**Robot vacuum cleaner with mop: product brief**

**Who and why**
- A consumer brand wants a round-the-house floor robot, built under contract, for flats with mostly hard floors.
- Owners want dust and footprints gone in one pass, and a machine that fits under sofas.
- Middle-priced product: cost matters, but not before reliability.
- Volume: 50,000 a year.

**Size and capacity**
- No more than 360 mm across, flexible bristles excepted.
- Passes under furniture with 85 mm of clearance.
- No more than 3.2 kg dry.
- Holds 0.3 L of dust and 0.25 L of water, together 0.35 kg.

**Performance**
- Travels at 0.3 m/s.
- Rated input 30 W; runs 2 hours at low suction.
- Crosses 15 mm door sills.

**Behaviour in the home**
- Meets furniture gently, stays off stairs, and stops when picked up.
- Does not wet the floor while parked.
- Starts, and returns to its dock, at the touch of a key.
- Can be switched off completely for storage.

**Care**
- Hair, dust and dirty water are dealt with by hand, without tools.
- Whatever goes to the sink carries no electrics.

**Must work with**
- The brand's existing dock: 19 V, 1 A, two contacts at 79 mm centres that meet the robot's underside near its front, and a 38 kHz infrared homing beacon.
- Full recharge within 5 hours.
- Battery pack certified to IEC 62133-2.

**Maker**
- A plastics moulder that also assembles small appliances.
- Moulds may have slides, but no collapsing cores.
- Assembly is by hand with changing staff: a lead pushed into the wrong socket must not destroy anything.

**Design reasoning**

**What the floor and the furniture ask**

Full, the robot weighs 2.85 + 0.35 = 3.2 kg, or 31 N. At 0.3 m/s it carries ½ × 3.2 × 0.3² = 0.14 J into a table leg. The height limit and the sill pull against each other: I need a low body that still gets over 15 mm.

I choose a round body. A D-shaped one at the 360 mm limit has front corners 255 mm from its centre, so it cannot turn on the spot between chair legs. A bumper of 160 mm radius can. The price is room corners. Each side brush hub stands 127 mm from the centre and reaches 78 mm further, 205 mm in all, while a corner lies about 226 mm away.

Height is set at the front. The cells lie two by two in a pack 37.4 mm high, the main board stands above them at 56 mm, and plugs and leads need the room up to the deck. Four cells abreast would need about 70 x 74 mm of floor, and only 68 mm lies between the roller guard and the caster's well. The body ends at 76 mm. That leaves 9 mm under the furniture limit, too little for a scanning turret, so I steer by gyroscope and five infrared boards behind the bumper's window.

**Dust, water and air in one drawer**

One container slides out of the rear. I first consider a tank beneath the dust chamber. Spread over the container's plan, 0.25 L is about 14 mm deep, and with its roof it takes half of the 33 mm under the filter tray. I put the two side by side instead, with a wall at x = -37.

Under the tray the dust chamber is about 110 x 54 x 33 mm, or 0.2 L, and the space behind it takes the rest. The filter lies flat above the dust, so what it sheds falls back. Air comes from the roller through an 88 x 10.5 mm duct, rises through mesh and filter, goes down a shaft to a bought 25 W blower on rubber grommets, and leaves by the right grille.

A gravity drip would be cheapest, but it also drips in the dock. I use a small air pump in the robot, which presses air into the tank through one duckbill valve and water out through another. The valve opens at 20 mbar. A full tank is 58 mm deep, which is 5.7 mbar, so it stays shut at rest. The container carries two valves and a magnet, and no electrics. The mop plate hangs under it on two rails, held by two clips.

The container is smoked polycarbonate, so the levels show. A closed tank cannot be moulded in one piece without a collapsing core, so I split it at z = 50.5 and weld it.

**Wheels that keep pushing**

The belly clears the floor by 9 mm. On a 15 mm sill it is lifted by 6 mm, the mop plate by 13, and fixed wheels would hang in the air. Each wheel therefore sits on a 48.6 mm arm that drops 25°, which is 48.6 × sin 25° = 20.5 mm. The spring stretches 24 mm at about 0.6 N/mm, so it pulls 14 N on a 26 mm horn: 14 × 26 / 48.6 = 7.5 N at the tyre, falling to about 4 N at full drop.

On the level I allow 1.6 N for rolling, 2.1 N for a cloth that carries the whole payload, and 1 N for the brushes. Shared by two wheels of 34 mm radius, that is 0.08 N m each; the drive is rated at 0.13 and limited to 0.4. A 6 W motor at 6,000 rpm gives 9.5 mN m. Two stages of 43:11 would ask 26 mN m of it at the limit. Three stages, 59.7:1, ask 6.7, or 8.9 with a quarter lost. The wheel turns at 84 rpm and the motor at about 5,000.

At the limit the last teeth carry 0.4 / 0.0129 = 31 N over 3.2 mm of face. With a form factor of 0.35 that is about 46 MPa, acceptable in acetal for short peaks only, so the motor bridge's current limit protects the gears. The axle's sintered bush reaches into the wheel's dish, which puts the tyre's load only 6.5 mm from the bush's middle.

**Brushes and bumper**

The roller is 141 mm long and turns at 900 rpm through 9.2:1. Its bristles reach 1 mm below floor level and its rubber blades just touch. The drive needs 0.06 N m, which is 6.5 mN m at a 12 W motor that gives 12. The gearbox stands at the right end, so the roller sits 8.5 mm left of centre. The side brushes turn at 170 rpm through 30:1.

The bumper moves 3 mm. Its leaf spring pushes with only about 3 N, so it absorbs under 0.01 J of the 0.14. The rubber pad and two ribs that meet the chassis wall take the rest. Flared guide slots turn a side knock into backward travel, which reaches the two switches.

**Moulds, leads and assembly**

At 50,000 a year nearly everything structural is injection moulded. Shells, chassis and wheels are ABS; gear wheels, arms and clips are acetal; the brush drives' gear cases and the wheel motors' pinions are nylon. Walls have 1° of draft, deep ones 0.6°. The steel axles are cold headed, flat seals are cut from sheet, and three pinions are hobbed in brass. Motors, blower, pump, pack, filters and switches are bought.

Most leads run just under the deck. All but the battery's and the main switch's plug in from above, and the wheel motors' leads have slack for the arms. Sockets of the same series and number of ways share one pin-out, so a plug in the wrong socket of its own size meets the right voltages.

Drives are built and run first. The chassis takes caster, guard, roller head and side drives, then the wheel arms from below with their covers. Blower, main board and sensor carrier follow, then the bumper, the container, the shell on six screws from below, the battery with its cover, the side brushes, and the mop plate with its cloth.

For care, the container pulls out and its lid lifts to free the filter. Two finger latches free the guard, and the roller swings out. The side brushes and the caster's roller pull off.

**Check against the brief**

- Width: met, 321 mm over the rubber pad. Height: met, 76.7 mm with a key at the top of its play.
- Dry mass: met on an estimate of 2.85 kg.
- Dust: the chamber holds 0.3 L when filled to the tray, but the inlet starts 16 mm above its floor, so how much it takes in use is to be tested. Water: the tank holds barely more than 0.25 L, so to be tested.
- Speed: met, 84 rpm on a 68 mm wheel.
- 30 W input: not shown, even with a cap. With the blower at its full 24,000 rpm I expect 2.6 A × 14.4 V = 37 W. Its power goes with the cube of its speed, so firmware holds it to 21,000 rpm: 25 × (21 / 24)³ = 17 W, which is 8 W less and leaves 29 W in all. But the other drives need 5.7 + 1.4 + 1.1 = 8 W at their shafts, more than small geared motors give from the 12 W left, so the cap must drop once the draw is measured. Even at 21,000 rpm the price is about a quarter of the blower's suction.
- Two hours: 37.4 Wh allows 18.7 W on average, just what I expect to draw, so nothing is left for ageing: the low suction must drop or the pack grow; to be tested.
- 15 mm sill: missed on paper, and to be tested. The bumper strip clears it at 17.5 mm, but a square edge meets the tyre 56° from its lowest point. That asks for friction of 1.5, so the treads must hook the edge. The edge is also higher than the caster's axis at 12 mm, so the slope at the front of the belly must lift the nose first. Full, the robot also bears on each wheel 28 mm behind that edge: 31 / 2 × 0.028 = 0.43 N m, over the limit of 0.4. So the limit must rise, the last gears widen and the treads deepen, and the mop plate's square front edge, which would catch next as a full robot leans back, must become a slope; by how much has to be worked out.
- Gentle contact: not shown. Even squashed flat, the 3.5 mm pad pushes back with 0.13 / 0.0035 = 37 N on average, so firmware must slow the robot near furniture; to what speed is to be worked out.
- Stairs: three sensors look down, at the nose and outside each wheel. None looks down behind, and one ahead of the mop plate would see an edge only once the cloth hung over it and a full robot tipped. So firmware lets it back up only over floor that it has just crossed, and the manual asks for more floor behind the docked robot than it backs out over; to be tested.
- Lifting: a switch closes at about 17 of the 20 mm of drop. A sill does the same briefly, so firmware waits 0.5 s; to be tested.
- No wetting when parked: the water's own 5.7 mbar does not open the 20 mbar valve, but air left under pressure after a run may push out drops as it warms, and a cloth left on stays damp on the floor; to be tested. So a thin waterproof mat, not in the model yet, must come in the box, to lie under the parked robot's cloth. It ends behind the wheels, so it does not lift the pads off the dock's contacts.
- Keys: met, two on top.
- Full switch-off: met away from the dock, where one 6 A switch cuts the electronics and all drives, which draw 5.3 A at their limits. The charger feeds through it too, so a robot that is switched off does not charge.
- Tool-free care: met at the container, roller, side brushes and caster; missed at the drive wheels, where hair round an axle means taking off a clip with a tool. The wheels must snap on and pull off by hand, in wells widened inward, and the roller head must be shortened to make room; by how much has to be worked out.
- No electrics at the sink: met.
- Dock: pads at 79 mm and a beacon receiver on each sensor board match it; the height of its contacts must still be asked of the buyer.
- Recharge: 2.6 Ah / 0.67 A = 3.9 h plus the taper, about 4.4 h; to be tested.
- IEC 62133-2: open until the pack supplier's certificate is in hand.
- Mould limits: met at the container, by its split; the toolmaker must confirm the rest.
- Wrong plugs: met for plugs of one size, as like sockets carry like voltages. A narrower plug must be kept out of a wider socket of its series, which is to be tried. A side brush motor in the roller's socket would lose its own stall cut-off, so the roller has a three-way socket of another series.
- One pass: missed in room corners, by 21 mm, so the side brushes' tufts must grow; elsewhere to be tested.
- Reliability: not shown; motors, gears and pump need a life test.
- Cost: not costed; due before release.

One weakness remains at the rear. Dry, I estimate the centre of mass 9 mm ahead of the axle, 26 kg mm. A full container pulls back with 0.35 × 89 = 31 kg mm, so the robot then leans on its cloth. The drive's sum includes the drag; whether the nose lifts off the dock's contacts has to be worked out, and may call for a rear roller.

To the buyer: the model that follows does not yet have the changes asked for above, such as those for the sill and for the drive wheels' care, and all of them hold up its release.

design.py (build123d, millimetres) builds the pieces and their assembly, and ends with product, the parts list, where each made piece names the folder of its shop programs. Its other words: bodies: what moves as one, the first standing still; joins: how the copies of a body hold; joints: a tree, each at 0 in the pose drawn; stops: copies that meet at the end of a range; couples: gears, screws, belts and cables; followers: pushed along until they touch; rolls: how it runs on the floor; springs: their two ends; cables: drawn only; order: each copy with the way it comes from, and how far; show: about six seconds of the product at work; along: threaded on before the wire is fixed; bends: pressed aside as the other moves; limbs: a latch, tab or flap that bends as part of its piece; yearly: how many are made in a year; spec: the ratings, loads, sizes and flows of such a product; drives: what moves each axis; tools: tool points with their payload. Part 1 of 4:

FILE: design.py
"""Robot vacuum cleaner with mop. +y is forward, +x is the robot's right, the floor is z = 0."""
import math
from functools import cache

from build123d import *


# Body
TOP, DECK, SEAM, SKIRT, UNDER = 76, 73, 25, 17.5, 9
WALL, DECK_T, DRAFT, STEEP = 3.4, 3, 1, 0.6  # STEEP: draft of the deep walls
GATE_ROOM = 0.5  # depth of a relief that faces a neighbour's gate vestige
FLOOR, CEILING = UNDER + WALL, DECK - DECK_T
REAR_R, FRONT_R, FLAT_R, PLATE_R = 155, 143, 134, 145
REAR_END, FRONT_LEAN, RAMP_CENTRE = -2, 2, (0, -8)
SIDES = 1, -1  # right, left
CASE_SCREWS = [(s * x, y) for x, y in ((139, -14.5), (63, 108), (111, -95.5)) for s in SIDES]
POST_Z = 50  # where the shell's posts meet the chassis
POST_PILOT = 2  # how far they enter it
RIB, RIB_TOP = 2, 32
RIBS_ACROSS, RIBS_ALONG = [(-73, -14, 44), (-73, -14, 62), (60, 73, 44)], [(-52, 44, 62), (-14, 75, 94), (14, 75, 94)]  # they tie the battery's bay to the wheel hoods and the caster's well
GRILLE_Y, GRILLE_Z, GRILLE_PITCH, GRILLE_SLOTS, GRILLE_H = (-81.3, -41.3), 36.2, 5.2, 6, 2
PLATE_PEGS = [(-30, 0), (30, 0)]
START_AT, START_D, BEZEL_D, DOCK_AT, DOCK_D = (0, 88), 24, 29.5, (0, 70.6), 16.6
KEY_STROKE, KEY_PLAY = 0.25, 0.4  # the play over the flanges keeps the keys from holding their switches down
MAIN_SWITCH_AT, MAIN_SWITCH_CUT, MAIN_SWITCH_PANEL = (-143.3, -31, 59), (8.5, 13.7), 1.8  # KCD11 rocker cut-out, behind a window in the shell
PILOT, CLEAR, SMALL_PILOT, SMALL_CLEAR, SWITCH_PILOT = 2.3, 3.2, 1.75, 2.5, 1.4  # holes for tapping screws 2.9, 2.2 and 1.8
PC_PILOT = 2.5  # for the screws 2.9 in polycarbonate, which a tighter hole cracks

# Bumper
BUMPER_R, BUMPER_WALL, BUMPER_END, BUMPER_TRAVEL, STRIP_R = 160, 3.4, 5, 3, 148
BAND_Z, BAND_END, BAND_T, PANEL_ANGLE = (37, 62.3), 15.5, 2, 20
PANEL_SLOT_Y, PANEL_SLOT_Z, PANEL_SLOT_H = (24.7, 52.4), (45, 54.8), 6.4
PAD_Z, PAD_ANGLE, PAD_T = (26.3, 33), 11, 3.5
STRIP_SCREW_R, STRIP_SCREW_ANGLES = 155.4, (6.6, 42, 81, 99, 138, 173.4)
GUIDE_PEG, GUIDE_D, GUIDE_PLAY, GUIDE_FLARE = (126.5, 82), 4.4, 0.3, (2, 2.2)  # the slots flare: 2 sideways at 2.2 back
BUMP_SWITCH, BUMP_RIB_X, BUMP_RIB_Y = (65.5, 125), 75.4, 134.4
LEAF_T, LEAF_Y, LEAF_FOOT_Z, LEAF_H, LEAF_ROOT, LEAF_ARM, LEAF_ANGLE, LEAF_SCREW = 0.25, 142, 29, 5, 27, 27.5, 10, (21, 134)

# Battery and charging pads
PACK_SIZE, PACK_AT, BATTERY_ROOF = (70, 37.4, 37.4), (23, 54), 51.4  # four 18650 cells, two by two
BLADES_AT, BLADES_BODY, BLADE, BLADES_EAR, BLADES_T = (54.5, 67), (5, 12), (3, 0.6), 7, 1.6  # the connector that the pack is pushed onto
BLADES_SCREW, BATTERY_DECK = (BLADES_AT[0] + BLADES_EAR, BLADES_AT[1]), BATTERY_ROOF + 2.2
COVER_X, COVER_Y, COVER_SCREWS, COVER_TAB = (-16, 73), (33, 89), [(51, 82.7), (-4.5, 82.7)], 14
COVER_TONGUES, TONGUE_W, TONGUE_Y = (2, 42), 12, (27.7, 30.7, 37.5)  # x; y of the tip, of the chassis's edge and of the root
CONTACT_AT, CONTACT_SIZE, CONTACT_T, CONTACT_TAB, CONTACT_FOLD = (39.5, 110), (20, 19), 0.4, 4, 2.5

# Sensors and boards
EYE_ANGLES, EYE_R, EYE_Z, EYE_BOARD, EYE_PEG, EYE_PITCH = (35, 67, 90, 113, 145), 128, 54, (20, 24), (-1.4, 9.5), 12
BEACON_X, EYEHOLE_Z = 5.5, (46.5, 60.5)  # a receiver for the dock's beacon hangs under each sensor board
CARRIER_R, CARRIER_Z, CARRIER_SCREWS, BAFFLE_R = (125, 137.5), (60.5, 62.5), [(s * x, y) for x, y in ((118, 58.5), (30, 129)) for s in SIDES], (141, 152)
CLIFF_SIDE, CLIFF_NOSE, CLIFF_SIZE, CLIFF_Z, CLIFF_LEDGE = (140.4, 21.5), (0, 143), (23, 8, 8.3), 16.5, 1
WALL_EYE = 135.9, 39, 49  # behind the right end panel
BOARD_T, BOARD_Z, BOARD_Y, BOARD_WAIST, BOARD_HALF = 1.6, 56, (25, 112), 60, (69, 44)
BOARD_SCREWS, BOARD_PEG = [(45, PACK_AT[1]), (-8, PACK_AT[1]), (14, 103), (-14, 103)], (-52, 44)  # the rear screws end between the cells
BOARD_RESTS = [(32, 93), (-32, 93), (-61, 51)]  # they bear the board where plugs are pushed in
TACT_H, SWITCH_PITCH, SWITCH_T = 5, 6.5, 5.8
SPEAKER_AT, SPEAKER_D, SPEAKER_Z = (-118, -59), 28, 19

# Sockets of the main board: middle, ways, angle of the row, series. Like sockets have like pin-outs. Battery and main switch plug in at the edge, the others from above
ZH, PH, EH, VH = (1.5, 4.5), (2, 6), (2.5, 6), (3.96, 4.4)  # JST series: pitch, height of the mouth
SOCKETS = {
    "right cliff": ((65, 32.3), 5, 90, PH), "right wheel": ((65, 46.3), 6, 90, PH), "right lift": ((65, 56.6), 2, 90, ZH), "right brush": ((40, 82), 2, 90, PH), "right bump": ((40, 91), 2, 90, ZH),
    "left cliff": ((-65, 32.3), 4, 90, PH), "left wheel": ((-65, 46.3), 6, 90, PH), "left lift": ((-65, 56.6), 2, 90, ZH), "left brush": ((-40, 82), 2, 90, PH), "left bump": ((-40, 91), 2, 90, ZH),
    "eye 1": ((55, 56), 5, 0, PH), "eye 2": ((35, 99.5), 5, 0, PH), "eye 3": ((0, 108), 5, 0, PH), "eye 4": ((-35, 99.5), 5, 0, PH), "eye 5": ((-55, 56), 5, 0, PH),
    "nose cliff": ((-26, 107.5), 4, 0, PH), "pads": ((26, 107.5), 2, 0, EH), "speaker": ((-56, 29), 3, 0, ZH), "pump": ((-48, 29), 3, 0, PH), "reed": ((-40.5, 29), 2, 0, ZH),
    "roller": ((13, 29), 3, 0, EH), "blower": ((56, 29), 4, 0, EH), "battery": ((BOARD_HALF[1], BLADES_AT[1]), 3, 90, VH), "switch": ((40, BOARD_Y[0]), 2, 0, VH),
}
EYE_SOCKET, (SOCKET_PITCH, SOCKET_H), (POWER_PITCH, POWER_H) = (-6.6, 0), PH, VH

# Caster
CASTER_AT, CASTER_WELL_D, CASTER_ROOF, CASTER_D, CASTER_TRAIL, STEM_D = (0, 113), 45, 33, 24, 6, 5
FORK_CHEEK, CASTER_PIN_L = 11.5, 30
FORK_TOP, STEM_BOSS_TOP = 31.5, POST_Z  # the stem runs greased in its long bore

# Gears: module 0.6 for wheels and roller, 0.5 for the side brushes; small wheels are shifted plus, large ones minus. Teeth and pins are greased for life
MODULE, PINION_Z, WHEEL_Z, ROLLER_Z, SHIFT, BACKLASH = 0.6, 11, 43, 26, 0.4, 0.06
SIDE_MODULE, SIDE_PINION_Z, SIDE_WHEEL_Z, SIDE_SMALL_Z, SIDE_OUTPUT_Z = 0.5, 9, 54, 10, 50
GEAR_FACE, PINION_FACE, GEAR_PIN, GEAR_PIN_L = 3, 3.6, 2, 12  # each pin is shut in between two blind holes
CLUSTER_RECESS, IDLER_HUB = 1.6, 2  # the recess lets the pin's seat rise into the gear; the hub lengthens the idler's bore
SMALL_SHAFT, BIG_SHAFT, KNURL_GRIP = 2, 2.3, 0.08
PINION_GRIP, SIDE_KNURL = 0.02, 0.04  # brass pinions are pressed on, the shaft's tail on an anvil: the roller's is reamed under size, the side motors' shafts are knurled
STAGE, STAGE_RATIO = MODULE * (PINION_Z + WHEEL_Z) / 2, WHEEL_Z / PINION_Z

# Wheel modules: the arm's own z runs outboard from the motor's face, its x from the pivot to the axle
WHEEL_D, WHEEL_W, RIM_D, TREADS, AXLE_Y, AXLE_D, AXLE_HEX = 68, 17, 56, 36, -3, 5, 4.2
ARM_X, ARM_L, ARM_W, ARM_WALL, LOBE_R, DROOP = 117, 3 * STAGE, 14, 1.6, 15.2, 25
AXLE_Z, PIVOT_Y = WHEEL_D / 2, AXLE_Y + ARM_L
SLEEVE_R, SLEEVE_L, HORN_L, HORN_W, HORN_PEG, CRADLE_X = 14, 26, 26, 8, 11, (93.5, 114.5)
TRUNNION_D, TRUNNION_L, PIVOT_PLAY = 6, 2.1, 0.15  # on the arm's lid, so that the spring pulls between two bearings
THRUST_X = ARM_X + ARM_W + 0.5  # the face that the lid runs against
ARM_SCREWS = [(k * STAGE, v) for k in (1.5, 2.5) for v in (14.5, -14.5)]
ARM_PLANES, ARM_PIN_Z = (1.8, 5.2, 8.6), (0.7, 1.2)  # undersides of the three large gears and of the two pins
HOOD_ROOF, HOOD_T, ARCH_R, ARCH_T, ARM_ROOF = AXLE_Z + LOBE_R, 2.6, WHEEL_D / 2 + 1.2, 1.8, AXLE_Z + 17.6
WHEEL_COVER_SCREWS, WHEEL_COVER_TAB = [(79, 30.4), (79, 59.3)], (137.3, 48)
LIFT_SWITCH, LIFT_ANGLE = (105.5, 37, 54), 58.5  # behind the horn, which presses it in the last fifth of the droop
SPRING_X, SPRING_POST_Y, HORN_PEG_D, HOOK_SEAT, WHEEL_SPRING_D = 124, (-22.2, -18), 5.6, 2.5, 7.5
CAN_D, WHEEL_MOTOR_L, SIDE_MOTOR_L, CAN_SCREW = 24.4, 30.8, 22.8, 8.5  # motors 370 and 330

# Side brushes: the drive's own x runs from the brush to the motor
BRUSH_AT, BRUSH_R, HUB_R, DISH_R, BRUSH_POSE, BRUSH_SQUARE, TUFT_Z = (92, 88), 78, 12, 36, 31, 5.6, 6.4
HUB_ARMS, HUB_REACH, TUFT_D, TUFT_DEPTH = (0, 120, 240), 26, 2.4, 8
SIDE_SWING, SIDE_FLOOR, SIDE_LID, SIDE_MOTOR_Z, SIDE_PIN_Z = 3, 25.3, 34.3, 36, 23.2
SIDE_MID = SIDE_MODULE * (SIDE_SMALL_Z + SIDE_OUTPUT_Z) / 2
SIDE_MOTOR = SIDE_MID + SIDE_MODULE * (SIDE_PINION_Z + SIDE_WHEEL_Z) / 2
SIDE_EARS, SIDE_EAR_Z = [(7.5, 18.3), (7.5, -18.3), (46.6, 0)], 32.5

# Roller head: the gearbox's own z runs along +x, its origin is on the roller's axis
ROLLER_AXIS_Z, ROLLER_X, CORE_D, ROWS, ROW_VEE, TUFTS, BLADE_NOTCH = 18, (-79, 62), 18, 4, 4.5, 30, 23
BRISTLE_BITE = 1  # how far the roller's bristles reach below the floor, which bends them back
ROLLER_R, CORE_BORE, CORE_SLOT, ROOT_D, ROOT_DEPTH, CAP_SKIRT = ROLLER_AXIS_Z + BRISTLE_BITE, 10.8, (2.4, 2), 2, 2.4, 2.5
GUARD_X, GUARD_Y, GUARD_LOW, GUARD_RIM, GUARD_TONGUE, MOUTH_X, MOUTH_Y = (-95, 73), (-32, 22.7), 4.5, 14.4, (33, -41.3), (-81, 64), (-15.5, 16.2)
GUARD_TABS, LATCH_MID, LATCH_X, LATCH_Y, LATCH_TRAVEL, LATCH_CAP_Z = (-35, 35), -4.5, (15.5, 31), -35.3, 3.6, 17.6
LATCH_PLACE, CAP_SCREWS = Pos(LATCH_MID, LATCH_Y), [(0, 0), (26, 8.3), (-26, 8.3)]  # one screw beside each bolt
HOUSING_EARS, HOUSING_EAR_Z = [(-62, 28.5), (65.5, 28.5), (-62, -37.3), (65.5, -37.3)], 22
DUCT_X, DUCT_Z, DUCT_END = (-31, 57), (25.5, 36), -43.6
BOX_X, BOX_WALL, BOX_W, ROLLER_PLANES, BIG_CAN_D, BIG_CAN_L, BIG_CAN_SCREW = 70, 1.8, 11, (2.2, 5.6), 27.7, 47, 8  # motor 395
ROLLER_PIN, ROLLER_PIN_L, BOX_PIN_Z, ROLLER_PEG, ROLLER_SWING = 3, 20, 0.7, (6.3, 9), 7  # the peg is straight, then tapers, so that the roller swings out
TRAIN_ANGLES = 72, 172, 68  # roller to idler, idler to cluster, cluster to motor
BOX_SCREWS_LOW, BOX_SCREWS_HIGH = [(-13, 5.5), (13.2, 4.3)], [(17.6, 32.2), (-21.5, 33.8)]
PUMP_AT, PUMP_D, PUMP_Y, REED_AT = (-75, 58), 16, (-36, 0), (-50, -40, 25.5)
NIPPLE_HUB, NIPPLE_L = 5.9, 9.6  # from the pump's face
MAGNET_AT = REED_AT[0] + 5, REED_AT[2]  # its pole faces one end of the reed

# Blower
FAN_X, FAN_Y, FAN_Z, FAN_R, FAN_MOTOR = (100, 118), -64.5, 38.5, 24, (28, 11)
FAN_FEET, FAN_FOOT_Z, FAN_HEAD, GROMMET_D, GROMMET_H = [(108, -45), (108, -84)], 14.5, (108, FAN_Y), 8, 5.5

# Container
BIN_HALF, BIN_FRONT, BIN_FLARE, BIN_R, BIN_WALL, BIN_GAP = 96, -45.5, [(96, -96.3), (125, -114.6)], 154.8, 2.2, 0.6
BIN_LOW, BIN_STEP, BIN_SEAM, BIN_TOP, BIN_NOSE = 7, 16.5, 50.5, 69.5, (3, 4)
SUMP_HALF, SUMP_END, CHIN_HALF = 86, -106, 35
LUG_X, LUG_Y = (-42, 36), -48.4  # the chassis reaches into a notch under the container's front
PORT_HALF, PORT_Z, PORT_Y, GRIP_HALF, GRIP_Y, TAB_X, TAB_Z = 26, (14, 38.5), -134, 33, -132, (42, 57), (32.5, 63.5)
PARTITION_X, FILL_AT, DRIP_AT = -37, (-68, -82), (-45, -72)
HATCH_X, HATCH_Y, HATCH_R, HATCH_LEDGE = (PARTITION_X + 1, BIN_HALF - BIN_WALL), (-102, BIN_FRONT - BIN_WALL), 5, 67.7
FILTER_END, FILTER_Z, FILTER_WALL, PLEATS, TRAY_Z, TRAY_LEDGE = 74, (46, 60), 1.8, 32, 42, 52  # the filter lies flat under the lid, above the dust
LID_PIVOT, LID_PIN, LID_TONGUE, LID_SWING, LID_MID = (-44.5, 64.9), 4, 15, 100, sum(HATCH_Y) / 2
LOOP_X, LOOP_Y, LOOP_T, LOOP_SWING, BEAD_Z = 50, BIN_FRONT + 0.2, 1.2, 6, 57  # the lid's catch
CATCH_HALF, CATCH_PIVOT, CATCH_BED, CATCH_SWING, CATCH_SCREW, CATCH_SPRING_Y, PADDLE_Z = 36.5, (-116, 64), 61, 5, (24, -120.3), -127.5, 55.85
BARB_Y, BARB_PLAY = -139.4, 0.1

# Mop plate
MOP_Z, MOP_T, MOP_RIM, MOP_FRONT, MOP_NOTCH_X, MOP_NOTCH_Y = 2, 2.6, 13.8, -52, (38.3, 68), -111
MOP_RIB_ANGLES, MOP_RAIL_Y, MOP_GATE, MOP_HOLE = (-33, -39, -46, -54, -62), (-105, -84), (0, -107), (45, -64)
CLOTH_T, CLOTH_EDGE = 2.5, 1.5
MOP_BEARERS = [(20, -128, -80), (60, -104, -56), (80, -104, -56)]  # x, and from y to y
CLIP_AT, CLIP_Z, CLIP_SWING = (49, -128), (5.9, 10.7), 12
CLIP_POST, CLIP_REACH, CLIP_STOP, CLIP_SPRING_Y, CLIP_SPRING_X = (41.4, -119.6), 12, (46.3, -121.6), -140, (38.2, 47.5)
PATCH_SIZE, PATCHES = (37, 16), [(0, -70, 0), (0, -136, 0), (101, -75, -38), (-101, -75, 38)]


# ---------------------------------------------------------------- sketches and features

def polar(r, angle, about=(0, 0)):
    return about[0] + r * math.cos(math.radians(angle)), about[1] + r * math.sin(math.radians(angle))


def handed(at, side):
    return side * at[0], *at[1:]


def poly(*points, side=1):
    with BuildSketch() as sketch:
        Polygon(*[handed(p, side) for p in points], align=None)
    face = sketch.face()
    return face if face.normal_at().Z > 0 else -face


def rect(x0, x1, y0, y1, r=0, side=1):
    with BuildSketch() as sketch:
        with Locations((side * (x0 + x1) / 2, (y0 + y1) / 2)):
            Rectangle(abs(x1 - x0), abs(y1 - y0))
        if r:
            fillet(sketch.vertices(), r)
    return sketch.face()


def oblong(w, h, at=(0, 0), r=0):
    return rect(at[0] - w / 2, at[0] + w / 2, at[1] - h / 2, at[1] + h / 2, r)


def disc(r, at=(0, 0)):
    with BuildSketch() as sketch:
        with Locations(at):
            Circle(r)
    return sketch.face()


def slot(a, b, width):
    with BuildSketch() as sketch:
        with Locations(((a[0] + b[0]) / 2, (a[1] + b[1]) / 2)):
            SlotCenterToCenter(math.dist(a, b), width, rotation=math.degrees(math.atan2(b[1] - a[1], b[0] - a[0])))
    return sketch.face()


def merged(*faces):
    with BuildSketch() as sketch:
        add(list(faces))
    return sketch.face()


def wedge(a0, a1, r=220):
    return poly((0, 0), *[polar(r, a0 + (a1 - a0) * k / 4) for k in range(5)])


def grown(face, by):
    face = Face(face.faces()[0].outer_wire().offset_2d(by, kind=Kind.INTERSECTION))
    return face if face.normal_at().Z > 0 else -face


def prism(sketch, z0, z1, taper=DRAFT, on=Plane.XY):
    """The sketch at z0, extruded to z1; it narrows on the way by the taper."""
    with BuildPart() as feature:
        extrude(sketch.moved(Pos(0, 0, z0)), z1 - z0, dir=(0, 0, 1))
        if taper:
            sides = [f for f in feature.faces() if abs(f.normal_at().Z) < 0.01]
            draft(sides, Plane((0, 0, z0), z_dir=(0, 0, z1 - z0)), taper)
    return feature.part.moved(on.location)


def along_x(sketch, x0, x1, taper=0):
    """The sketch is drawn in y and z."""
    return prism(sketch, x0, x1, taper, Plane.YZ)


def along_y(sketch, y0, y1, taper=0):
    """The sketch is drawn in x and z."""
    return prism(sketch, -y0, -y1, taper, Plane.XZ)


def turned(profile, at=(0, 0), span=(0, 360)):
    """A profile in (radius, z), revolved about an upright axis."""
    section = Plane.XZ * (poly(*profile) if isinstance(profile, list) else profile)
    with BuildPart() as feature:
        revolve(section, Axis.Z, span[1] - span[0])
    return feature.part.moved(Pos(*at) * Rot(0, 0, span[0]))


def lean(height, angle=STEEP):
    return abs(height) * math.tan(math.radians(angle))


def rod(d, z0, z1, at=(0, 0), taper=STEEP):
    """A boss, pin or hole of diameter d at z0."""
    return turned([(0, z0), (d / 2, z0), (d / 2 - lean(z1 - z0, taper), z1), (0, z1)], at)


def hole(d, z0, z1, at=(0, 0)):
    return rod(d, z0, z1, at, 0)


def boss(d, tip, root, at):
    """A boss of diameter d at its tip, which widens toward its root."""
    return rod(d, tip, root, at, -STEEP)


def pilot(d, mouth, floor, at):
    """A drafted hole for a tapping screw, of diameter d halfway down."""
    return rod(d + lean(floor - mouth), mouth, floor, at)


def seat(d, mouth, floor, at=(0, 0), lead=0.3):
    """A straight bore with a lead-in chamfer at its mouth."""
    way = math.copysign(lead, floor - mouth)
    return turned([(0, mouth - way), (d / 2 + 2 * lead, mouth - way), (d / 2, mouth + way), (d / 2, floor), (0, floor)], at)


def cut(*tools):
    add(list(tools), mode=Mode.SUBTRACT)


def join(*features):
    add(list(features))


def keep(tool):
    add(tool, mode=Mode.INTERSECT)


@cache
def teeth(module, count, shift):
    """Outline of a 20 degree involute spur gear, with a tooth on +x."""
    angle, pitch = math.radians(20), module * count / 2
    base, tip, root = pitch * math.cos(angle), pitch + module * (1 + shift), pitch - module * (1.25 - shift)
    involute = lambda a: math.tan(a) - a
    thickness = module * (math.pi / 2 + 2 * shift * math.tan(angle)) - BACKLASH
    half = lambda r: math.degrees(thickness / 2 / pitch + involute(angle) - involute(math.acos(min(base / r, 1))))
    middle, step = (max(base, root) + tip) / 2, 360 / count
    edges = []
    for at in (k * step for k in range(count)):
        edges += [Edge.make_three_point_arc(*[polar(r, at + flank * half(r)) for r in (root, middle, tip)]) for flank in (-1, 1)]
        edges += [Edge.make_line(polar(tip, at - half(tip)), polar(tip, at + half(tip))), Edge.make_line(polar(root, at + half(root)), polar(root, at + step - half(root)))]
    return Face(Wire(edges))


def meshed(phase, count, other, toward):
    """The angle of a gear with `other` teeth that lies at the bearing `toward` from a gear standing at `phase`."""
    return toward + 180 + 180 / other - (phase - toward) * count / other


# ---------------------------------------------------------------- skin

def ramp(inset):
    """The flat underside, and the slope that leads it up to the bumper."""
    z = UNDER + inset
    return turned([(0, z), (FLAT_R, z), (FLAT_R + 26, z + 13), (FLAT_R + 26, SEAM + inset), (0, SEAM + inset)], RAMP_CENTRE, (-3, 183))


@cache
def belly(inset=0):
    """The body below the seam; with an inset, the room inside it."""
    z, top, rear = UNDER + inset, SEAM + inset, REAR_R - inset
    with BuildPart() as skin:
        add(ramp(inset))
        keep(rod(2 * (FRONT_R - inset), top, 0, taper=DRAFT))
        half = turned([(0, z), (FLAT_R, z), (rear - 0.15, SKIRT + inset * 0.6), (rear, top), (0, top)], span=(175, 365))
        join(half & prism(rect(-200, 200, -200, REAR_END - inset), top, 0))
        cut(*[turned([(0, 0), (DISH_R + 9.5, 0), (DISH_R + 9.5, z - 1), (17, z + 2), (0, z + 2)], handed(BRUSH_AT, s)) for s in SIDES])
    return skin.part


@cache
def inside():
    """Bosses and ribs are trimmed to this, so that none breaks through the underside."""
    return belly(1) - hole(400, SEAM, TOP) + hole(2 * (REAR_R - WALL) - 1.4, SEAM - 1, TOP)


def bin_plan(by=0, bevelled=False):
    """Front, sides and flare of the container, running out past the rim. Its bevel leads past the blower's gasket."""
    nose = [(BIN_HALF - BIN_NOSE[0], BIN_FRONT), (BIN_HALF, BIN_FRONT - BIN_NOSE[1])] if bevelled else [(BIN_HALF, BIN_FRONT)]
    right = [*nose, *BIN_FLARE, (BIN_FLARE[1][0], -180)]
    plan = poly(*right, *[handed(p, -1) for p in reversed(right)])
    return grown(plan, by) if by else plan


def bay_lug(by=0, front=BIN_FRONT + 2):
    (x0, x1), bevel = LUG_X, BIN_FRONT - LUG_Y
    plan = poly((x0, front), (x0, BIN_FRONT), (x0 + bevel, LUG_Y), (x1 - bevel, LUG_Y), (x1, BIN_FRONT), (x1, front))
    return grown(plan, by) if by else plan


def wheel_opening(side):
    return poly((73.8, 26), (97.2, 26), (97.2, -38.2), (118.5, -38.2), (118.5, -20), (133.8, -20), (133.8, 52), (131.3, 55.2), (119, 63.7), (73.8, 63.7), side=side)


def wheel_arch(side, by=0):
    """The room round the top of the tyre, and beside it over the gear arm; with `by`, the skin that shuts it in."""
    arch = along_x(disc(ARCH_R + by, (AXLE_Y, AXLE_Z)), side * 90, side * 125) & prism(rect(97.2 - by, 118.5 + by, -38.2 - by, 40, side=side), 0, TOP, STEEP)
    return [arch & hole(400, AXLE_Z, TOP), prism(rect(110, 133.8 + by, -20 - by, 25.5 + by, side=side), 0, ARM_ROOF + by, STEEP) & hole(400, AXLE_Z, TOP)]


def guard_plan(by=0):
    return merged(rect(GUARD_X[0] - by, GUARD_X[1] + by, GUARD_Y[0] - by, GUARD_Y[1] + by), rect(LATCH_MID - GUARD_TONGUE[0] - by, LATCH_MID + GUARD_TONGUE[0] + by, GUARD_TONGUE[1] - by, 0))


def cover_plan(by=0):
    (x0, x1), (y0, y1) = COVER_X, COVER_Y
    return grown(poly((x0, y0), (x1 - 2, y0), (x1 - 2, y1 - 13), (x1 - 17, y1), (x0, y1)), by - 0.01)


def cover_tab(by=0):
    """It reaches to the caster's well, where a nail gets under it."""
    return rect(-COVER_TAB / 2 - by, COVER_TAB / 2 + by, COVER_Y[1] - 1, CASTER_AT[1] - 15)


def tongue_notches():
    return [prism(rect(x - TONGUE_W / 2 - 0.3, x + TONGUE_W / 2 + 0.3, TONGUE_Y[1], COVER_Y[0] + 2), FLOOR + 2.6, 0, -STEEP) for x in COVER_TONGUES]


def side_place(side):
    return Pos(*handed(BRUSH_AT, side)) * Rot(0, 0, 90 + side * (90 - SIDE_SWING))


def eye_place(angle):
    return Pos(*polar(EYE_R, angle), EYE_Z) * Rot(0, 0, angle)


def plan_of(place, at):
    return tuple((place * Pos(*at)).position)[:2]


def cliff_places():
    return [Pos(*CLIFF_NOSE, CLIFF_Z), *[Pos(*handed(CLIFF_SIDE, s), CLIFF_Z) * Rot(0, 0, 90) for s in SIDES]]


def cliff_body(by=0, height=CLIFF_SIZE[2]):
    return prism(oblong(CLIFF_SIZE[0] + by, CLIFF_SIZE[1] + by), 0, height, -DRAFT)


def bump_switch_place(side):
    return Pos(*handed(BUMP_SWITCH, side), SEAM + SWITCH_T / 2) * Rot(0, 90 - 90 * side, 0)


def lift_switch_place(side):
    return Pos(*handed(LIFT_SWITCH, side)) * Pos(0, 0, SWITCH_T / 2) * Rot(0, 0, -side * LIFT_ANGLE) * Rot(0, 90 - 90 * side, 0)


def switch_holes(hole_side):
    """A microswitch takes a screw in its inner hole (-1) and a peg in its outer one (1): bumper's two, then the arms' two."""
    seats = [(bump_switch_place(s), SEAM) for s in SIDES] + [(lift_switch_place(s), LIFT_SWITCH[2]) for s in SIDES]
    return [(*plan_of(place, (hole_side * SWITCH_PITCH / 2, 0)), z) for place, z in seats]


def cradle(x, side, start, root):
    """Half a bearing for the arm's sleeve; the outer one keeps clear of the tyre."""
    upper = root > start
    rib = prism(rect(x - 1.3, x + 1.3, 35.8 if x > 97 else 28 - 3 * upper, 62.7 + 1.8 * upper, side=side), start, root, -STEEP)
    bore = SLEEVE_R - lean(ARM_X - x - 1.5) + PIVOT_PLAY
    return rib - along_x(disc(bore, (PIVOT_Y, AXLE_Z)), side * (x - 4), side * (x + 4))


def trunnion_bearing(side):
    """A fork on the hood's outer wall, which the trunnion enters from below."""
    r, low = TRUNNION_D / 2 + PIVOT_PLAY, AXLE_Z - TRUNNION_D / 2 + PIVOT_PLAY
    mouth = [(r, AXLE_Z), (r + 0.03, low + 1), (r + 1, low - 1)]
    way = merged(disc(r, (PIVOT_Y, AXLE_Z)), poly(*[(PIVOT_Y + s * y, z) for s in SIDES for y, z in mouth[::s]]))
    fork = prism(rect(THRUST_X, THRUST_X + 3, PIVOT_Y - r - 2.2, PIVOT_Y + r + 2.2, side=side), low, HOOD_ROOF + 0.5, -STEEP)
    return fork - along_x(way, side * (THRUST_X - 1), side * (THRUST_X + 4))


# ---------------------------------------------------------------- chassis

def both(at):
    return [handed(at, s) for s in SIDES]


def battery_bay(by):
    return oblong(PACK_SIZE[0] + by, PACK_SIZE[1] + by, PACK_AT, 2 + by / 4)


def gearbox_bulge(r):
    return disc(r, (-2, 34.5)) & rect(-30, 30, 0, 11)


def contact_land(at, by=0):
    return oblong(CONTACT_SIZE[0] + by, CONTACT_SIZE[1] + by, at, 2 + by / 3)


def floor_ribs():
    plans = [rect(x0, x1, y - RIB / 2, y + RIB / 2) for x0, x1, y in RIBS_ACROSS] + [rect(x - RIB / 2, x + RIB / 2, y0, y1) for x, y0, y1 in RIBS_ALONG]
    return [prism(plan, UNDER, RIB_TOP, STEEP) for plan in plans]


def web(at, angle, length, width, top):
    return prism(rect(0, length, -width / 2, width / 2), top, UNDER, -STEEP).moved(Pos(*at) * Rot(0, 0, angle))


def bay_window():
    """The bay's front wall is notched for the duct and the pump's spout."""
    return prism(rect(DUCT_X[0] - 31, DUCT_X[1] + 6, -60, -30), HOUSING_EAR_Z - 1, TOP, -DRAFT) + prism(rect(PUMP_AT[0] - 7, DUCT_X[0], -60, -30), PUMP_AT[1] - 7, TOP, -DRAFT)


def chassis_housings():
    """Walls, hoods and ribs that stand on the floor."""
    parts = [prism(battery_bay(7.6), UNDER, BATTERY_DECK, STEEP), prism(cover_plan(2.2), UNDER, FLOOR + 2.5), rod(CASTER_WELL_D + 5, UNDER, CASTER_ROOF + WALL, CASTER_AT, DRAFT)]
    parts += [prism(bin_plan(BIN_GAP + 3.2), UNDER, BIN_TOP, STEEP) - bay_window()]
    for s in SIDES:
        hood = poly((71.4, 23.4), (94.8, 23.4), (94.8, -43), (97.3, -43), (97.3, -40.4), (121, -40.4), (121, -22.6), (136.2, -22.6), (136.2, 53), (132.8, 57.2), (119.8, 66), (71.4, 66), side=s)
        parts += [prism(hood, UNDER, HOOD_ROOF + HOOD_T, STEEP), *wheel_arch(s, ARCH_T), rod(31.4, UNDER, 17, handed(BRUSH_AT, s))]
    return parts + floor_ribs()


def chassis_ledges(side):
    """The ear round a cliff sensor, and what the bumper and its switch stand on."""
    ear = poly((134.5, 7.5), (146.6, 7.5), (146.6, 35.5), (141, 44), (141, 50.5), (133.4, 57.4), (126, 62), (126, 50), side=side)
    guide = rect(GUIDE_PEG[0] - 8, GUIDE_PEG[0] + 12, GUIDE_PEG[1] - 10, GUIDE_PEG[1] + 7, side=side) & (disc(154.6) - disc(FRONT_R - 1.5))
    ledge = rect(BUMP_SWITCH[0] - 7.5, BUMP_SWITCH[0] + 6.8, BUMP_SWITCH[1] - 12, BUMP_SWITCH[1] + 5, side=side) - disc(FRONT_R - 1.5)
    return [prism(ear, SEAM, SKIRT), prism(guide, SEAM, SEAM - WALL, 0), prism(ledge, SEAM, SEAM - WALL, 0)]


def guide_slot(at):
    """The leaf spring centres the peg in its point; a knock from the side drives the peg along a flank, and so the bumper back onto its switches."""
    (x, y), (aside, back) = (at[0], at[1] - GUIDE_PLAY / 2), GUIDE_FLARE
    path = poly((x, y), (x - aside, y - back), (x - aside, y - BUMPER_TRAVEL), (x + aside, y - BUMPER_TRAVEL), (x + aside, y - back))
    return prism(Face(path.outer_wire().offset_2d((GUIDE_D + GUIDE_PLAY) / 2)), SEAM - 4, SEAM + 1, 0)


def horn_slot(side):
    """Its rear edge is the arm's droop stop."""
    droop = math.radians(DROOP)
    stop = PIVOT_Y - (HORN_W / 2 + (LOBE_R + HOOD_T) * math.sin(droop)) / math.cos(droop)
    return prism(rect(ARM_X - 0.3, ARM_X + HORN_PEG + 1.2, stop, PIVOT_Y + HORN_W / 2 + 0.6, side=side), HOOD_ROOF - 1, HOOD_ROOF + 3, 0)


def main_switch_place():
    return Plane(MAIN_SWITCH_AT, x_dir=(0, -1, 0), z_dir=(-1, 0, 0))


def main_switch_cutout(out=1):
    return prism(oblong(*MAIN_SWITCH_CUT), out, -MAIN_SWITCH_PANEL - 0.4, 0, main_switch_place())


def main_switch_stand():
    """A panel, tied by ribs to the wheel well and to a post."""
    x, y, z = MAIN_SWITCH_AT
    y0, y1 = y - 8.6, y + 8.6
    panel = rect(x, x + MAIN_SWITCH_PANEL, y0, y1)
    return [prism(panel, z, z + 9.5, STEEP), prism(panel, z, UNDER, -STEEP),
            prism(rect(x + 1, -119.5, y0 + 0.3, y0 + 2.1), POST_Z, UNDER, -STEEP), prism(rect(x + 0.3, x + 2.3, y1 - 1, CASE_SCREWS[0][1]), POST_Z - 1, UNDER, -STEEP)]

def make_chassis():
    ears = [plan_of(side_place(s), at) for s in SIDES for at in SIDE_EARS]
    columns = [p for at in WHEEL_COVER_SCREWS for p in both(at)]
    corners = [(math.copysign(77.6, x), y + math.copysign(1, y - PIVOT_Y)) for x, y in columns]
    straight, flare = bin_plan(BIN_GAP) & rect(-99, 99, -95, 0), bin_plan(BIN_GAP) & rect(-140, 140, -200, -94)
    # bosses, posts and seats
    posts = [boss(9.4, POST_Z + POST_PILOT, UNDER, at) for at in CASE_SCREWS] + [boss(6, HOUSING_EAR_Z, UNDER, at) for at in HOUSING_EARS]
    posts += [boss(4.8, SIDE_EAR_Z, UNDER, at) for at in ears] + [boss(4.8, LEAF_FOOT_Z, UNDER, at) for at in both(LEAF_SCREW)]
    posts += [boss(d, top, FLOOR, at) for at in COVER_SCREWS for d, top in ((5, 22), (10.6, 15.5))]
    posts += [boss(GROMMET_D + 3, FAN_FOOT_Z + 4, UNDER, at) for at in FAN_FEET] + [boss(SPEAKER_D + 5, SPEAKER_Z + 4, UNDER, SPEAKER_AT)]
    posts += [*[boss(3.6, BOARD_Z, UNDER, at) for at in (BOARD_PEG, *BOARD_RESTS)], boss(4.8, BATTERY_DECK, UNDER, BLADES_SCREW), *main_switch_stand()]
    posts += [boss(5, CARRIER_Z[0], HOOD_ROOF + 1 if at[1] < BOARD_WAIST else UNDER, at) for at in CARRIER_SCREWS] + [boss(4.2, z, UNDER, (x, y)) for x, y, z in switch_holes(-1)[:2]]
    cliff_plan = oblong(CLIFF_SIZE[0] + 4.4, CLIFF_SIZE[1] + 3.6, r=1)
    posts += [prism(cliff_plan, SEAM - CLIFF_Z, UNDER - CLIFF_Z, -STEEP).moved(p) for p in cliff_places()] + [web((0, CLIFF_NOSE[1] - 8.5), 90, 3.5, 22, SEAM)]
    for s in SIDES:  # webs that tie posts to the walls beside them
        rear, (near, far) = handed(CASE_SCREWS[4], s), sorted((plan_of(side_place(s), at) for at in SIDE_EARS[:2]), key=lambda at: at[1])
        posts += [web(rear, 270 - s * 32, 6, 8, POST_Z - 1), web(rear, 270 + s * 40, 7, 8.6, SEAM - 1), web(near, 270, 5.5, 4.4, SIDE_EAR_Z - 1), web(far, 90 - s * 39, 4.5, 4.4, SEAM - 1)]
        posts += [web((s * 135, CLIFF_SIDE[1] - CLIFF_SIZE[0] / 2 - 1.1), 90 - s * 90, 5.5, 3.2, SEAM)]
    with BuildPart() as chassis:
        add(belly())
        cut(belly(WALL))
        join(*[prism(contact_land(at, 10), 16, UNDER) for at in both(CONTACT_AT)])
        cut(*[prism(contact_land(at, 5.4), FLOOR, 20, -DRAFT) for at in both(CONTACT_AT)])
        join(*[one & inside() for one in chassis_housings()])
        join(along_x(gearbox_bulge(30), GUARD_X[1] - 1, 98), *chassis_ledges(1), *chassis_ledges(-1))
        join(*[prism(cliff_plan, SEAM - CLIFF_Z, -CLIFF_LEDGE).moved(p) for p in cliff_places()], *[post & inside() for post in posts])
        # bays and wells
        cut(prism(battery_bay(2.2), UNDER - 1, BATTERY_ROOF, STEEP), prism(cover_plan(0.25), FLOOR, 0, -DRAFT), rod(CASTER_WELL_D, UNDER - 1, CASTER_ROOF, CASTER_AT, DRAFT),
            prism(guard_plan(0.3), FLOOR, 0, -DRAFT), prism(guard_plan(0.3), FLOOR, TOP, -STEEP), along_x(gearbox_bulge(27.6) + rect(-16.6, 12.6, 10.9, 13), GUARD_X[1] - 2, 95),
            *[prism(wheel_opening(s), 0, HOOD_ROOF, STEEP) for s in SIDES], *wheel_arch(1), *wheel_arch(-1),
            prism(cover_tab(0.25), FLOOR, 0, -DRAFT), *tongue_notches(),
            *[rod(27, UNDER - 1, 14.5, at, DRAFT) for at in both(BRUSH_AT)])
        cut(*[prism(plan, z, end, -STEEP) for plan, z in ((straight, BIN_STEP), (flare, SEAM)) for end in (TOP, 0)],
            along_x(poly((FAN_Y - 17.3, FAN_Z - 17.5), (FAN_Y + 17.3, FAN_Z - 17.5), (FAN_Y + 18, TOP), (FAN_Y - 18, TOP)), 95, 101))
        # the container's rails, the arms' bearings, spring hooks, pegs and board bosses
        join(*[prism(rect(92.8, BIN_HALF + 2, -94, BIN_FRONT + 1.5, side=s), BIN_STEP, BIN_STEP - WALL, 0) for s in SIDES], prism(bay_lug(), FLOOR, UNDER),
             *[cradle(x, s, AXLE_Z + 0.15, HOOD_ROOF + 0.5) for x in CRADLE_X for s in SIDES], *[trunnion_bearing(s) for s in SIDES], *[boss(5, 14, 25, at) for at in columns],
             *[prism(oblong(9.6, 9.6, at), 24, HOOD_ROOF + 0.5, -STEEP) for at in corners],
             *[prism(rect(SPRING_X - half, SPRING_X + half, SPRING_POST_Y[0], SPRING_POST_Y[1] + foot, side=s), HOOD_ROOF + HOOD_T, top, STEEP) for half, foot, top in ((1.5, 0, CEILING - 0.5), (2.2, 6, 55.4)) for s in SIDES],
             *[hole(1.9, z - 1, z + 3, (x, y)) for x, y, z in switch_holes(1)], *[boss(4.2, z, HOOD_ROOF + 1, (x, y)) for k in SIDES for x, y, z in switch_holes(k)[2:]],
             *[boss(5, BOARD_Z, BATTERY_ROOF + 1 if at[1] < 80 else CASTER_ROOF + 1, at) for at in BOARD_SCREWS],
             *[boss(4.4, BATTERY_ROOF - 2.2, BATTERY_ROOF + 1, at) for at in BOARD_SCREWS[:2]], hole(1.9, BOARD_Z - 1, BOARD_Z + 2.5, BOARD_PEG),
             boss(STEM_D + 4.4, STEM_BOSS_TOP, CASTER_ROOF + 1, CASTER_AT))
        join(prism(poly((-BIN_HALF - 1.6, FAN_Y - 7), (0.25 - BIN_HALF, FAN_Y - 2), (0.25 - BIN_HALF, FAN_Y + 2), (-BIN_HALF - 1.6, FAN_Y + 7)), BIN_STEP, BIN_SEAM, STEEP))  # holds the container to the blower's gasket
        # pockets, slots and ways for leads
        cut(main_switch_cutout(), *[horn_slot(s) for s in SIDES], *[prism(rect(75.5, 87, 36, 55, 2, s), HOOD_ROOF - 1, HOOD_ROOF + 3, 0) for s in SIDES],
            prism(oblong(BLADES_BODY[0] + 0.2, BLADES_BODY[1] + 0.2, BLADES_AT), BATTERY_ROOF - 1, BATTERY_DECK + 1, 0),
            *[prism(slot(at, (0.93 * at[0], at[1]), 6.6), SKIRT, 0, -DRAFT) for at in both(WHEEL_COVER_TAB)],
            *[prism(poly((138, 36), (143, 36), (138, 43.5), side=s), 20, SEAM + 1, -DRAFT) for s in SIDES],
            *[guide_slot(at) for at in both(GUIDE_PEG)],
            *[prism(contact_land(at, 6) - contact_land(at), UNDER - 1, UNDER + 0.8, 0) for at in both(CONTACT_AT)],
            *[prism(oblong(CONTACT_TAB + 0.6, 1.2, (x, y + e * (CONTACT_SIZE[1] / 2 + 0.55))), UNDER - 1, FLOOR + 1, 0) for x, y in both(CONTACT_AT) for e in SIDES],
            *[t.moved(p) for p in cliff_places() for t in (cliff_body(0.2, 10), cliff_body(-1.4, -9))],
            rod(SPEAKER_D - 3.4, SPEAKER_Z + 1, UNDER, SPEAKER_AT) & belly(WALL), boss(SPEAKER_D + 0.4, SPEAKER_Z, TOP, SPEAKER_AT))
        # holes
        cut(*[t for at in CASE_SCREWS for t in (boss(6, POST_Z - WALL, 0, at), hole(CLEAR, POST_Z - 4, POST_Z + 1, at), seat(6.3, POST_Z + POST_PILOT, POST_Z, at, 0.6))],
            *[hole(SMALL_PILOT, CARRIER_Z[0] - 6, TOP, at) for at in CARRIER_SCREWS],
            *[hole(SMALL_PILOT, 13, 23, at) for at in columns], *[prism(oblong(5.8, 5.8, at, 1), 26, HOOD_ROOF + 3, -STEEP) for at in corners],
            *[t for at in COVER_SCREWS for t in (hole(SMALL_PILOT, 12, 23, at), hole(7.9, FLOOR - 1, 13.3, at))],
            *[t for at in FAN_FEET for t in (seat(GROMMET_D, FAN_FOOT_Z + 4, FAN_FOOT_Z, at), hole(4.6, FAN_FOOT_Z - 1, FAN_FOOT_Z + 1, at))],
            *[hole(PILOT, FLOOR, HOUSING_EAR_Z + 1, at) for at in HOUSING_EARS], *[pilot(SMALL_PILOT, SIDE_EAR_Z + 1, 18, at) for at in ears + both(LEAF_SCREW)],
            *[hole(SMALL_PILOT, BOARD_Z - 5.6, BOARD_Z + 1, at) for at in BOARD_SCREWS], *[hole(SMALL_PILOT, SKIRT - 1, SEAM + 1, at) for at in both(WHEEL_COVER_TAB)],
            *[hole(SWITCH_PILOT, z - 5.2, z + 1, (x, y)) for x, y, z in switch_holes(-1)], pilot(SMALL_PILOT, BATTERY_DECK + 1, 40, BLADES_SCREW),
            *[hole(12.2, 14, 18, at) for at in both(BRUSH_AT)], seat(STEM_D + 0.2, CASTER_ROOF, STEM_BOSS_TOP + 1, CASTER_AT),
            *[hole(2.5, 0, SPEAKER_Z, polar(6, a, SPEAKER_AT)) for a in range(0, 360, 60)])
    return chassis.part


def make_battery_cover():
    tip, edge, root = TONGUE_Y
    tongue = poly((tip, FLOOR + 0.05), (edge + 0.3, FLOOR + 0.05), (COVER_Y[0] + 0.5, FLOOR - 2), (root, FLOOR - 2), (root, FLOOR + 0.5), (root - 2, FLOOR + 2), (tip, FLOOR + 2))
    with BuildPart() as cover:
        join(prism(cover_plan(), FLOOR, UNDER - 1) & belly(), prism(cover_tab() - disc(CASTER_WELL_D / 2, CASTER_AT), FLOOR, UNDER))
        join(*[hole(7.5, FLOOR - 0.5, 13.3, at) for at in COVER_SCREWS])
        join(*[prism(oblong(60, 1.4, (PACK_AT[0], PACK_AT[1] + dy)), FLOOR - 0.5, FLOOR + 0.6, 0) for dy in (-9.5, 9.5)])  # ribs under the cells
        join(*[along_x(tongue, x - TONGUE_W / 2, x + TONGUE_W / 2) for x in COVER_TONGUES])  # they lie on the chassis floor and carry the rear edge
        cut(*[t for at in COVER_SCREWS for t in (hole(4.9, 0, 11.5, at), hole(SMALL_CLEAR, 11, 14, at))])
    return cover.part


def contact(folded):
    (w, h), t = CONTACT_SIZE, CONTACT_T
    half, rise = h / 2 + 2 * t, FLOOR - UNDER
    fold = CONTACT_FOLD + math.pi * 0.75 * t
    top = rise if folded else rise + 10
    ring = rect(-half, half, -t, top + t, 2 * t) - rect(t - half, half - t, 0, top, t)
    gap = rect(CONTACT_FOLD - h / 2, h / 2 - CONTACT_FOLD, 1, 20) if folded else rect(-20, 20, rise - t + fold, 20)
    with BuildPart() as pad:
        join(prism(oblong(w, h, r=2), -t, 0, 0), along_x(ring - gap, -CONTACT_TAB / 2, CONTACT_TAB / 2))
    return pad.part


def make_charging_pad():
    return contact(folded=True)


# ---------------------------------------------------------------- upper shell, top plate and buttons

@cache
def shell_skin(inset=0):
    low, rear, deck = SEAM - inset, REAR_R - inset, CEILING if inset else DECK
    top = rear - lean(TOP - SEAM)
    crown = [(top, TOP - 0.5), (top - 0.5, TOP), (150.6, TOP), (149.4, TOP - 0.6), (147, DECK), (0, DECK)]
    vault = [(top, TOP - 2.3), (150.4, TOP - 2.3), (147.6, CEILING), (0, CEILING)]
    with BuildPart() as skin:
        join(turned([(0, low), (rear, low), *(vault if inset else crown)], span=(175, 365)))
        keep(prism(rect(-200, 200, -200, REAR_END - inset), low, TOP + 1, STEEP))
        join(turned([(0, low), (FRONT_R - inset, low), (FRONT_R - inset - lean(DECK - SEAM, FRONT_LEAN), deck), (0, deck)]))
    return skin.part


def grille(side):
    heights = [GRILLE_Z + k * GRILLE_PITCH for k in range(GRILLE_SLOTS)]
    return [along_x(slot((GRILLE_Y[0] + 1, z), (GRILLE_Y[1] - 1, z), GRILLE_H), side * 158, side * 127, 0.55) for z in heights]


def main_switch_window(out=14):
    return prism(oblong(13, 17, r=2), 2, out, -DRAFT, main_switch_place())


def make_upper_shell():
    keys = lambda by: merged(disc(BEZEL_D / 2 + by, START_AT), disc(DOCK_D / 2 + by, DOCK_AT))
    with BuildPart() as shell:
        add(shell_skin())
        cut(shell_skin(WALL))
        cut(prism(bin_plan(BIN_GAP + 0.2) & rect(-140, 140, -200, -96), SEAM - 1, BIN_TOP + 0.5, STEEP))
        # the inner front wall is open for wheels, side drives, switches and sensors
        notches = [(3.2, 42, 67), (41, 52, 40), (55, 73, 64), (75, 105, 64)]
        notches += [(180 - a1, 180 - a0, top) for a0, a1, top in notches[:3]]
        cut(*[prism(wedge(a0, a1) & (disc(150) - disc(130)), SEAM - 1, top, STEEP) for a0, a1, top in notches])
        cut(*grille(1), *grille(-1), main_switch_window())
        # release marks over the container's latch
        join(*[along_y(oblong(w, 4.2, (x, BIN_TOP + 2.6)), 1.5 - REAR_R, -math.sqrt((REAR_R - 0.1) ** 2 - x * x)) for x, w in ((-8, 1.8), (0, 4), (8, 1.8))])
        # posts, the blower's upper seat, and the cup that the keys lie in
        join(*[boss(6, POST_Z, DECK - 0.2, at) for at in CASE_SCREWS], boss(GROMMET_D + 3, CEILING - 4.5, CEILING + 1, FAN_HEAD), prism(keys(4), CEILING - 2.2, CEILING + 1, 0))
        cut(*[pilot(PILOT - 0.1, POST_Z - 1, CEILING - 1, at) for at in CASE_SCREWS], *[along_x(disc(ARCH_R + ARCH_T + 0.3, (AXLE_Y, AXLE_Z)), s * 95.6, s * 120.2) & hole(400, CEILING - 1, TOP) for s in SIDES])
        cut(seat(GROMMET_D, CEILING - 4.5, CEILING, FAN_HEAD), *[hole(4.2, CEILING - 1, TOP, at) for at in PLATE_PEGS])
        cut(prism(keys(2.4), CEILING - 0.7, TOP, -STEEP), hole(18, CEILING - 3, TOP, START_AT), hole(15, CEILING - 3, TOP, DOCK_AT))
        cut(prism(rect(-8.5, 8.5, BARB_Y - BARB_PLAY, BARB_Y + 8.4), CEILING - 1, TOP, 0))
    return shell.part


def make_top_plate():
    with BuildPart() as plate:
        with BuildSketch(Plane.XY.offset(DECK)):
            Circle(PLATE_R)
        extrude(amount=TOP - DECK)
        fillet(plate.edges().group_by(Axis.Z)[-1], 1.2)
        join(*[hole(4, CEILING + 0.3, DECK + 1, at) for at in PLATE_PEGS])
        cut(prism(merged(disc(BEZEL_D / 2 + 0.1, START_AT), disc(DOCK_D / 2 + 0.2, DOCK_AT)), DECK - 1, TOP, 0))
    return plate.part


def make_button_bezel():
    r, bore = BEZEL_D / 2, START_D / 2 + 0.2
    with BuildPart() as bezel:
        join(turned([(bore, DECK - 1.4), (r + 2, DECK - 1.4), (r + 2, DECK), (r, DECK), (r, TOP), (r - 0.5, TOP + 0.3), (bore + 0.1, TOP + 0.3)], START_AT))
        cut(rod(DOCK_D + 0.4, TOP + 1, DECK, DOCK_AT, -STEEP), hole(DOCK_D + 4.6, CEILING, DECK, DOCK_AT))
    return bezel.part


def key(at, plan, flange, shoulder):
    """A hollow cap with a flange that keeps it in, and a stem down to its switch."""
    low, foot = shoulder - 1.3, BOARD_Z + BOARD_T + TACT_H
    with BuildPart() as button:
        join(prism(plan, low, TOP + 0.3, STEEP))
        chamfer(button.edges().group_by(Axis.Z)[-1], 0.4)
        join(prism(flange, low, shoulder, 0))
        cut(prism(grown(plan, -1.4), low - 1, TOP - 1.4))
        join(prism(merged(oblong(4.4, 1.3, at), oblong(1.3, 4.4, at)), foot, TOP - 1, -STEEP))
    return button.part


def make_start_button():
    plan = disc(START_D / 2, START_AT) - disc(DOCK_D / 2 + 0.3, DOCK_AT)
    return key(START_AT, plan, disc(START_D / 2 + 1.6, START_AT) - disc(DOCK_D / 2 + 2.2, DOCK_AT), DECK - 1.4 - KEY_PLAY)


def make_dock_button():
    return key(DOCK_AT, disc(DOCK_D / 2, DOCK_AT), disc(DOCK_D / 2 + 1.8, DOCK_AT) - disc(BEZEL_D / 2 + 0.3, START_AT), DECK - KEY_PLAY)


# ---------------------------------------------------------------- bumper

def bumper_r(z):
    return BUMPER_R - lean(z - SEAM)


def bumper_plan():
    """Cuts the half ring to its ends, whose outer corners are bevelled."""
    right = [(BUMPER_R - 1.6, BUMPER_END), (BUMPER_R + 1.6, BUMPER_END + 19), (BUMPER_R + 10, 180)]
    return poly(*right, *[handed(p, -1) for p in reversed(right)])


def band(proud, play):
    (z0, z1), taper = (BAND_Z[0] + play, BAND_Z[1] - play), 0.2
    flare = proud * taper / BAND_T
    ring = turned([(bumper_r(z0 + taper) - BAND_T, z0 + taper), (bumper_r(z0) + proud, z0 - flare), (bumper_r(z1) + proud, z1 + flare), (bumper_r(z1 - taper) - BAND_T, z1 - taper)], span=(2, 178))
    corners = [along_x(rect(0, BAND_END + 3.5, z0 - 2, z1 + 2) - rect(BAND_END + play, 60, z0 - 0.3, z1 + 0.3, 3.5), s * 150, s * 170) for s in SIDES]
    return ring.cut(*corners)


def front_eyeholes():
    return [along_y(rect(x0, x1, *EYEHOLE_Z), 165, y, DRAFT) for x0, x1, y in ((-72, -51, 138), (-10, 10, 153), (51, 72, 138))]


def side_eyeholes(side):
    return [along_x(rect(y0, y1, z0, EYEHOLE_Z[1]), side * 165, side * x, 0.55) for y0, y1, z0, x in ((33, 46, 39.5, 148), (81, 99, EYEHOLE_Z[0], 119))]


def make_bumper():
    inner, under = BUMPER_R - BUMPER_WALL, DECK - 2.3
    screws = [polar(STRIP_SCREW_R, a) for a in STRIP_SCREW_ANGLES]
    outside = [(BUMPER_R, SEAM), (bumper_r(TOP - 0.5), TOP - 0.5), (BUMPER_R - 1.1, TOP), (153, TOP), (151.6, TOP - 0.6), (148.6, DECK - 0.3), (PLATE_R - 0.3, DECK - 0.3)]
    within = [(PLATE_R - 0.3, under), (149.6, under), (153, TOP - 2.3), (inner - lean(TOP - SEAM), TOP - 2.3), (inner, SEAM)]
    with BuildPart() as bumper:
        join(turned(outside + within, span=(0, 180)))
        room = turned([(146, SEAM), (inner + 1, SEAM), (inner + 0.6, TOP - 1), (153, TOP - 1), (149, under + 1), (146, under + 1)], span=(0, 180))
        ribs = []
        for s in SIDES:
            ribs += [prism(rect(147.8, 165, 0, BUMPER_END + 2, side=s), SEAM, TOP, -STEEP)]
            # ribs that ride on the chassis, and one that works the switch
            ribs += [prism(rect(x0, x1, y, y + 14, side=s), SEAM + 0.2, TOP, -STEEP) for x0, x1, y in ((10.9, 12.1, 146.5), (BUMP_RIB_X, BUMP_RIB_X + 7, BUMP_RIB_Y))]
            ribs += [prism(rect(GUIDE_PEG[0] + 4.5, 145, GUIDE_PEG[1] - 6.6, GUIDE_PEG[1] - 5.4, side=s), SEAM + 0.2, TOP, -STEEP)]
        join(*[one & room for one in ribs + [boss(4.6, SEAM, TOP, at) for at in screws]])
        keep(prism(bumper_plan(), SEAM, TOP + 1, STEEP))
        cut(band(1, 0))
        cut(*front_eyeholes(), *side_eyeholes(1), *side_eyeholes(-1))  # behind the band
        cut(*[pilot(SMALL_PILOT, SEAM - 1, SEAM + 9, at) for at in screws])
    return bumper.part


def make_window_band():
    with BuildPart() as window:
        add(band(0, 0.15) & prism(wedge(PANEL_ANGLE, 180 - PANEL_ANGLE), SEAM, TOP, 0))
        join(*[band(0.8, 0.15) & prism(wedge(a, a + PANEL_ANGLE), SEAM, TOP, 0) for a in (0, 180 - PANEL_ANGLE)])
        skin = turned([(bumper_r(SEAM) - 0.1, SEAM), (170, SEAM), (170, TOP), (bumper_r(TOP) - 0.1, TOP)], span=(0, 180))
        ends = [slot((PANEL_SLOT_Y[0] + PANEL_SLOT_H / 2, z), (PANEL_SLOT_Y[1] - PANEL_SLOT_H / 2, z), PANEL_SLOT_H) for z in PANEL_SLOT_Z]
        cut(*[along_x(one, s * 140, s * 165) & skin for one in ends for s in SIDES])
    return window.part


def make_bumper_pad():
    z0, z1 = PAD_Z
    with BuildPart() as pad:
        join(turned([(bumper_r(z0), z0), (BUMPER_R + PAD_T - 0.5, z0), (BUMPER_R + PAD_T, z0 + 0.6), (BUMPER_R + PAD_T - 0.1, z1 - 0.6), (BUMPER_R + PAD_T - 0.6, z1), (bumper_r(z1), z1)], span=(PAD_ANGLE, 180 - PAD_ANGLE)))
    return pad.part
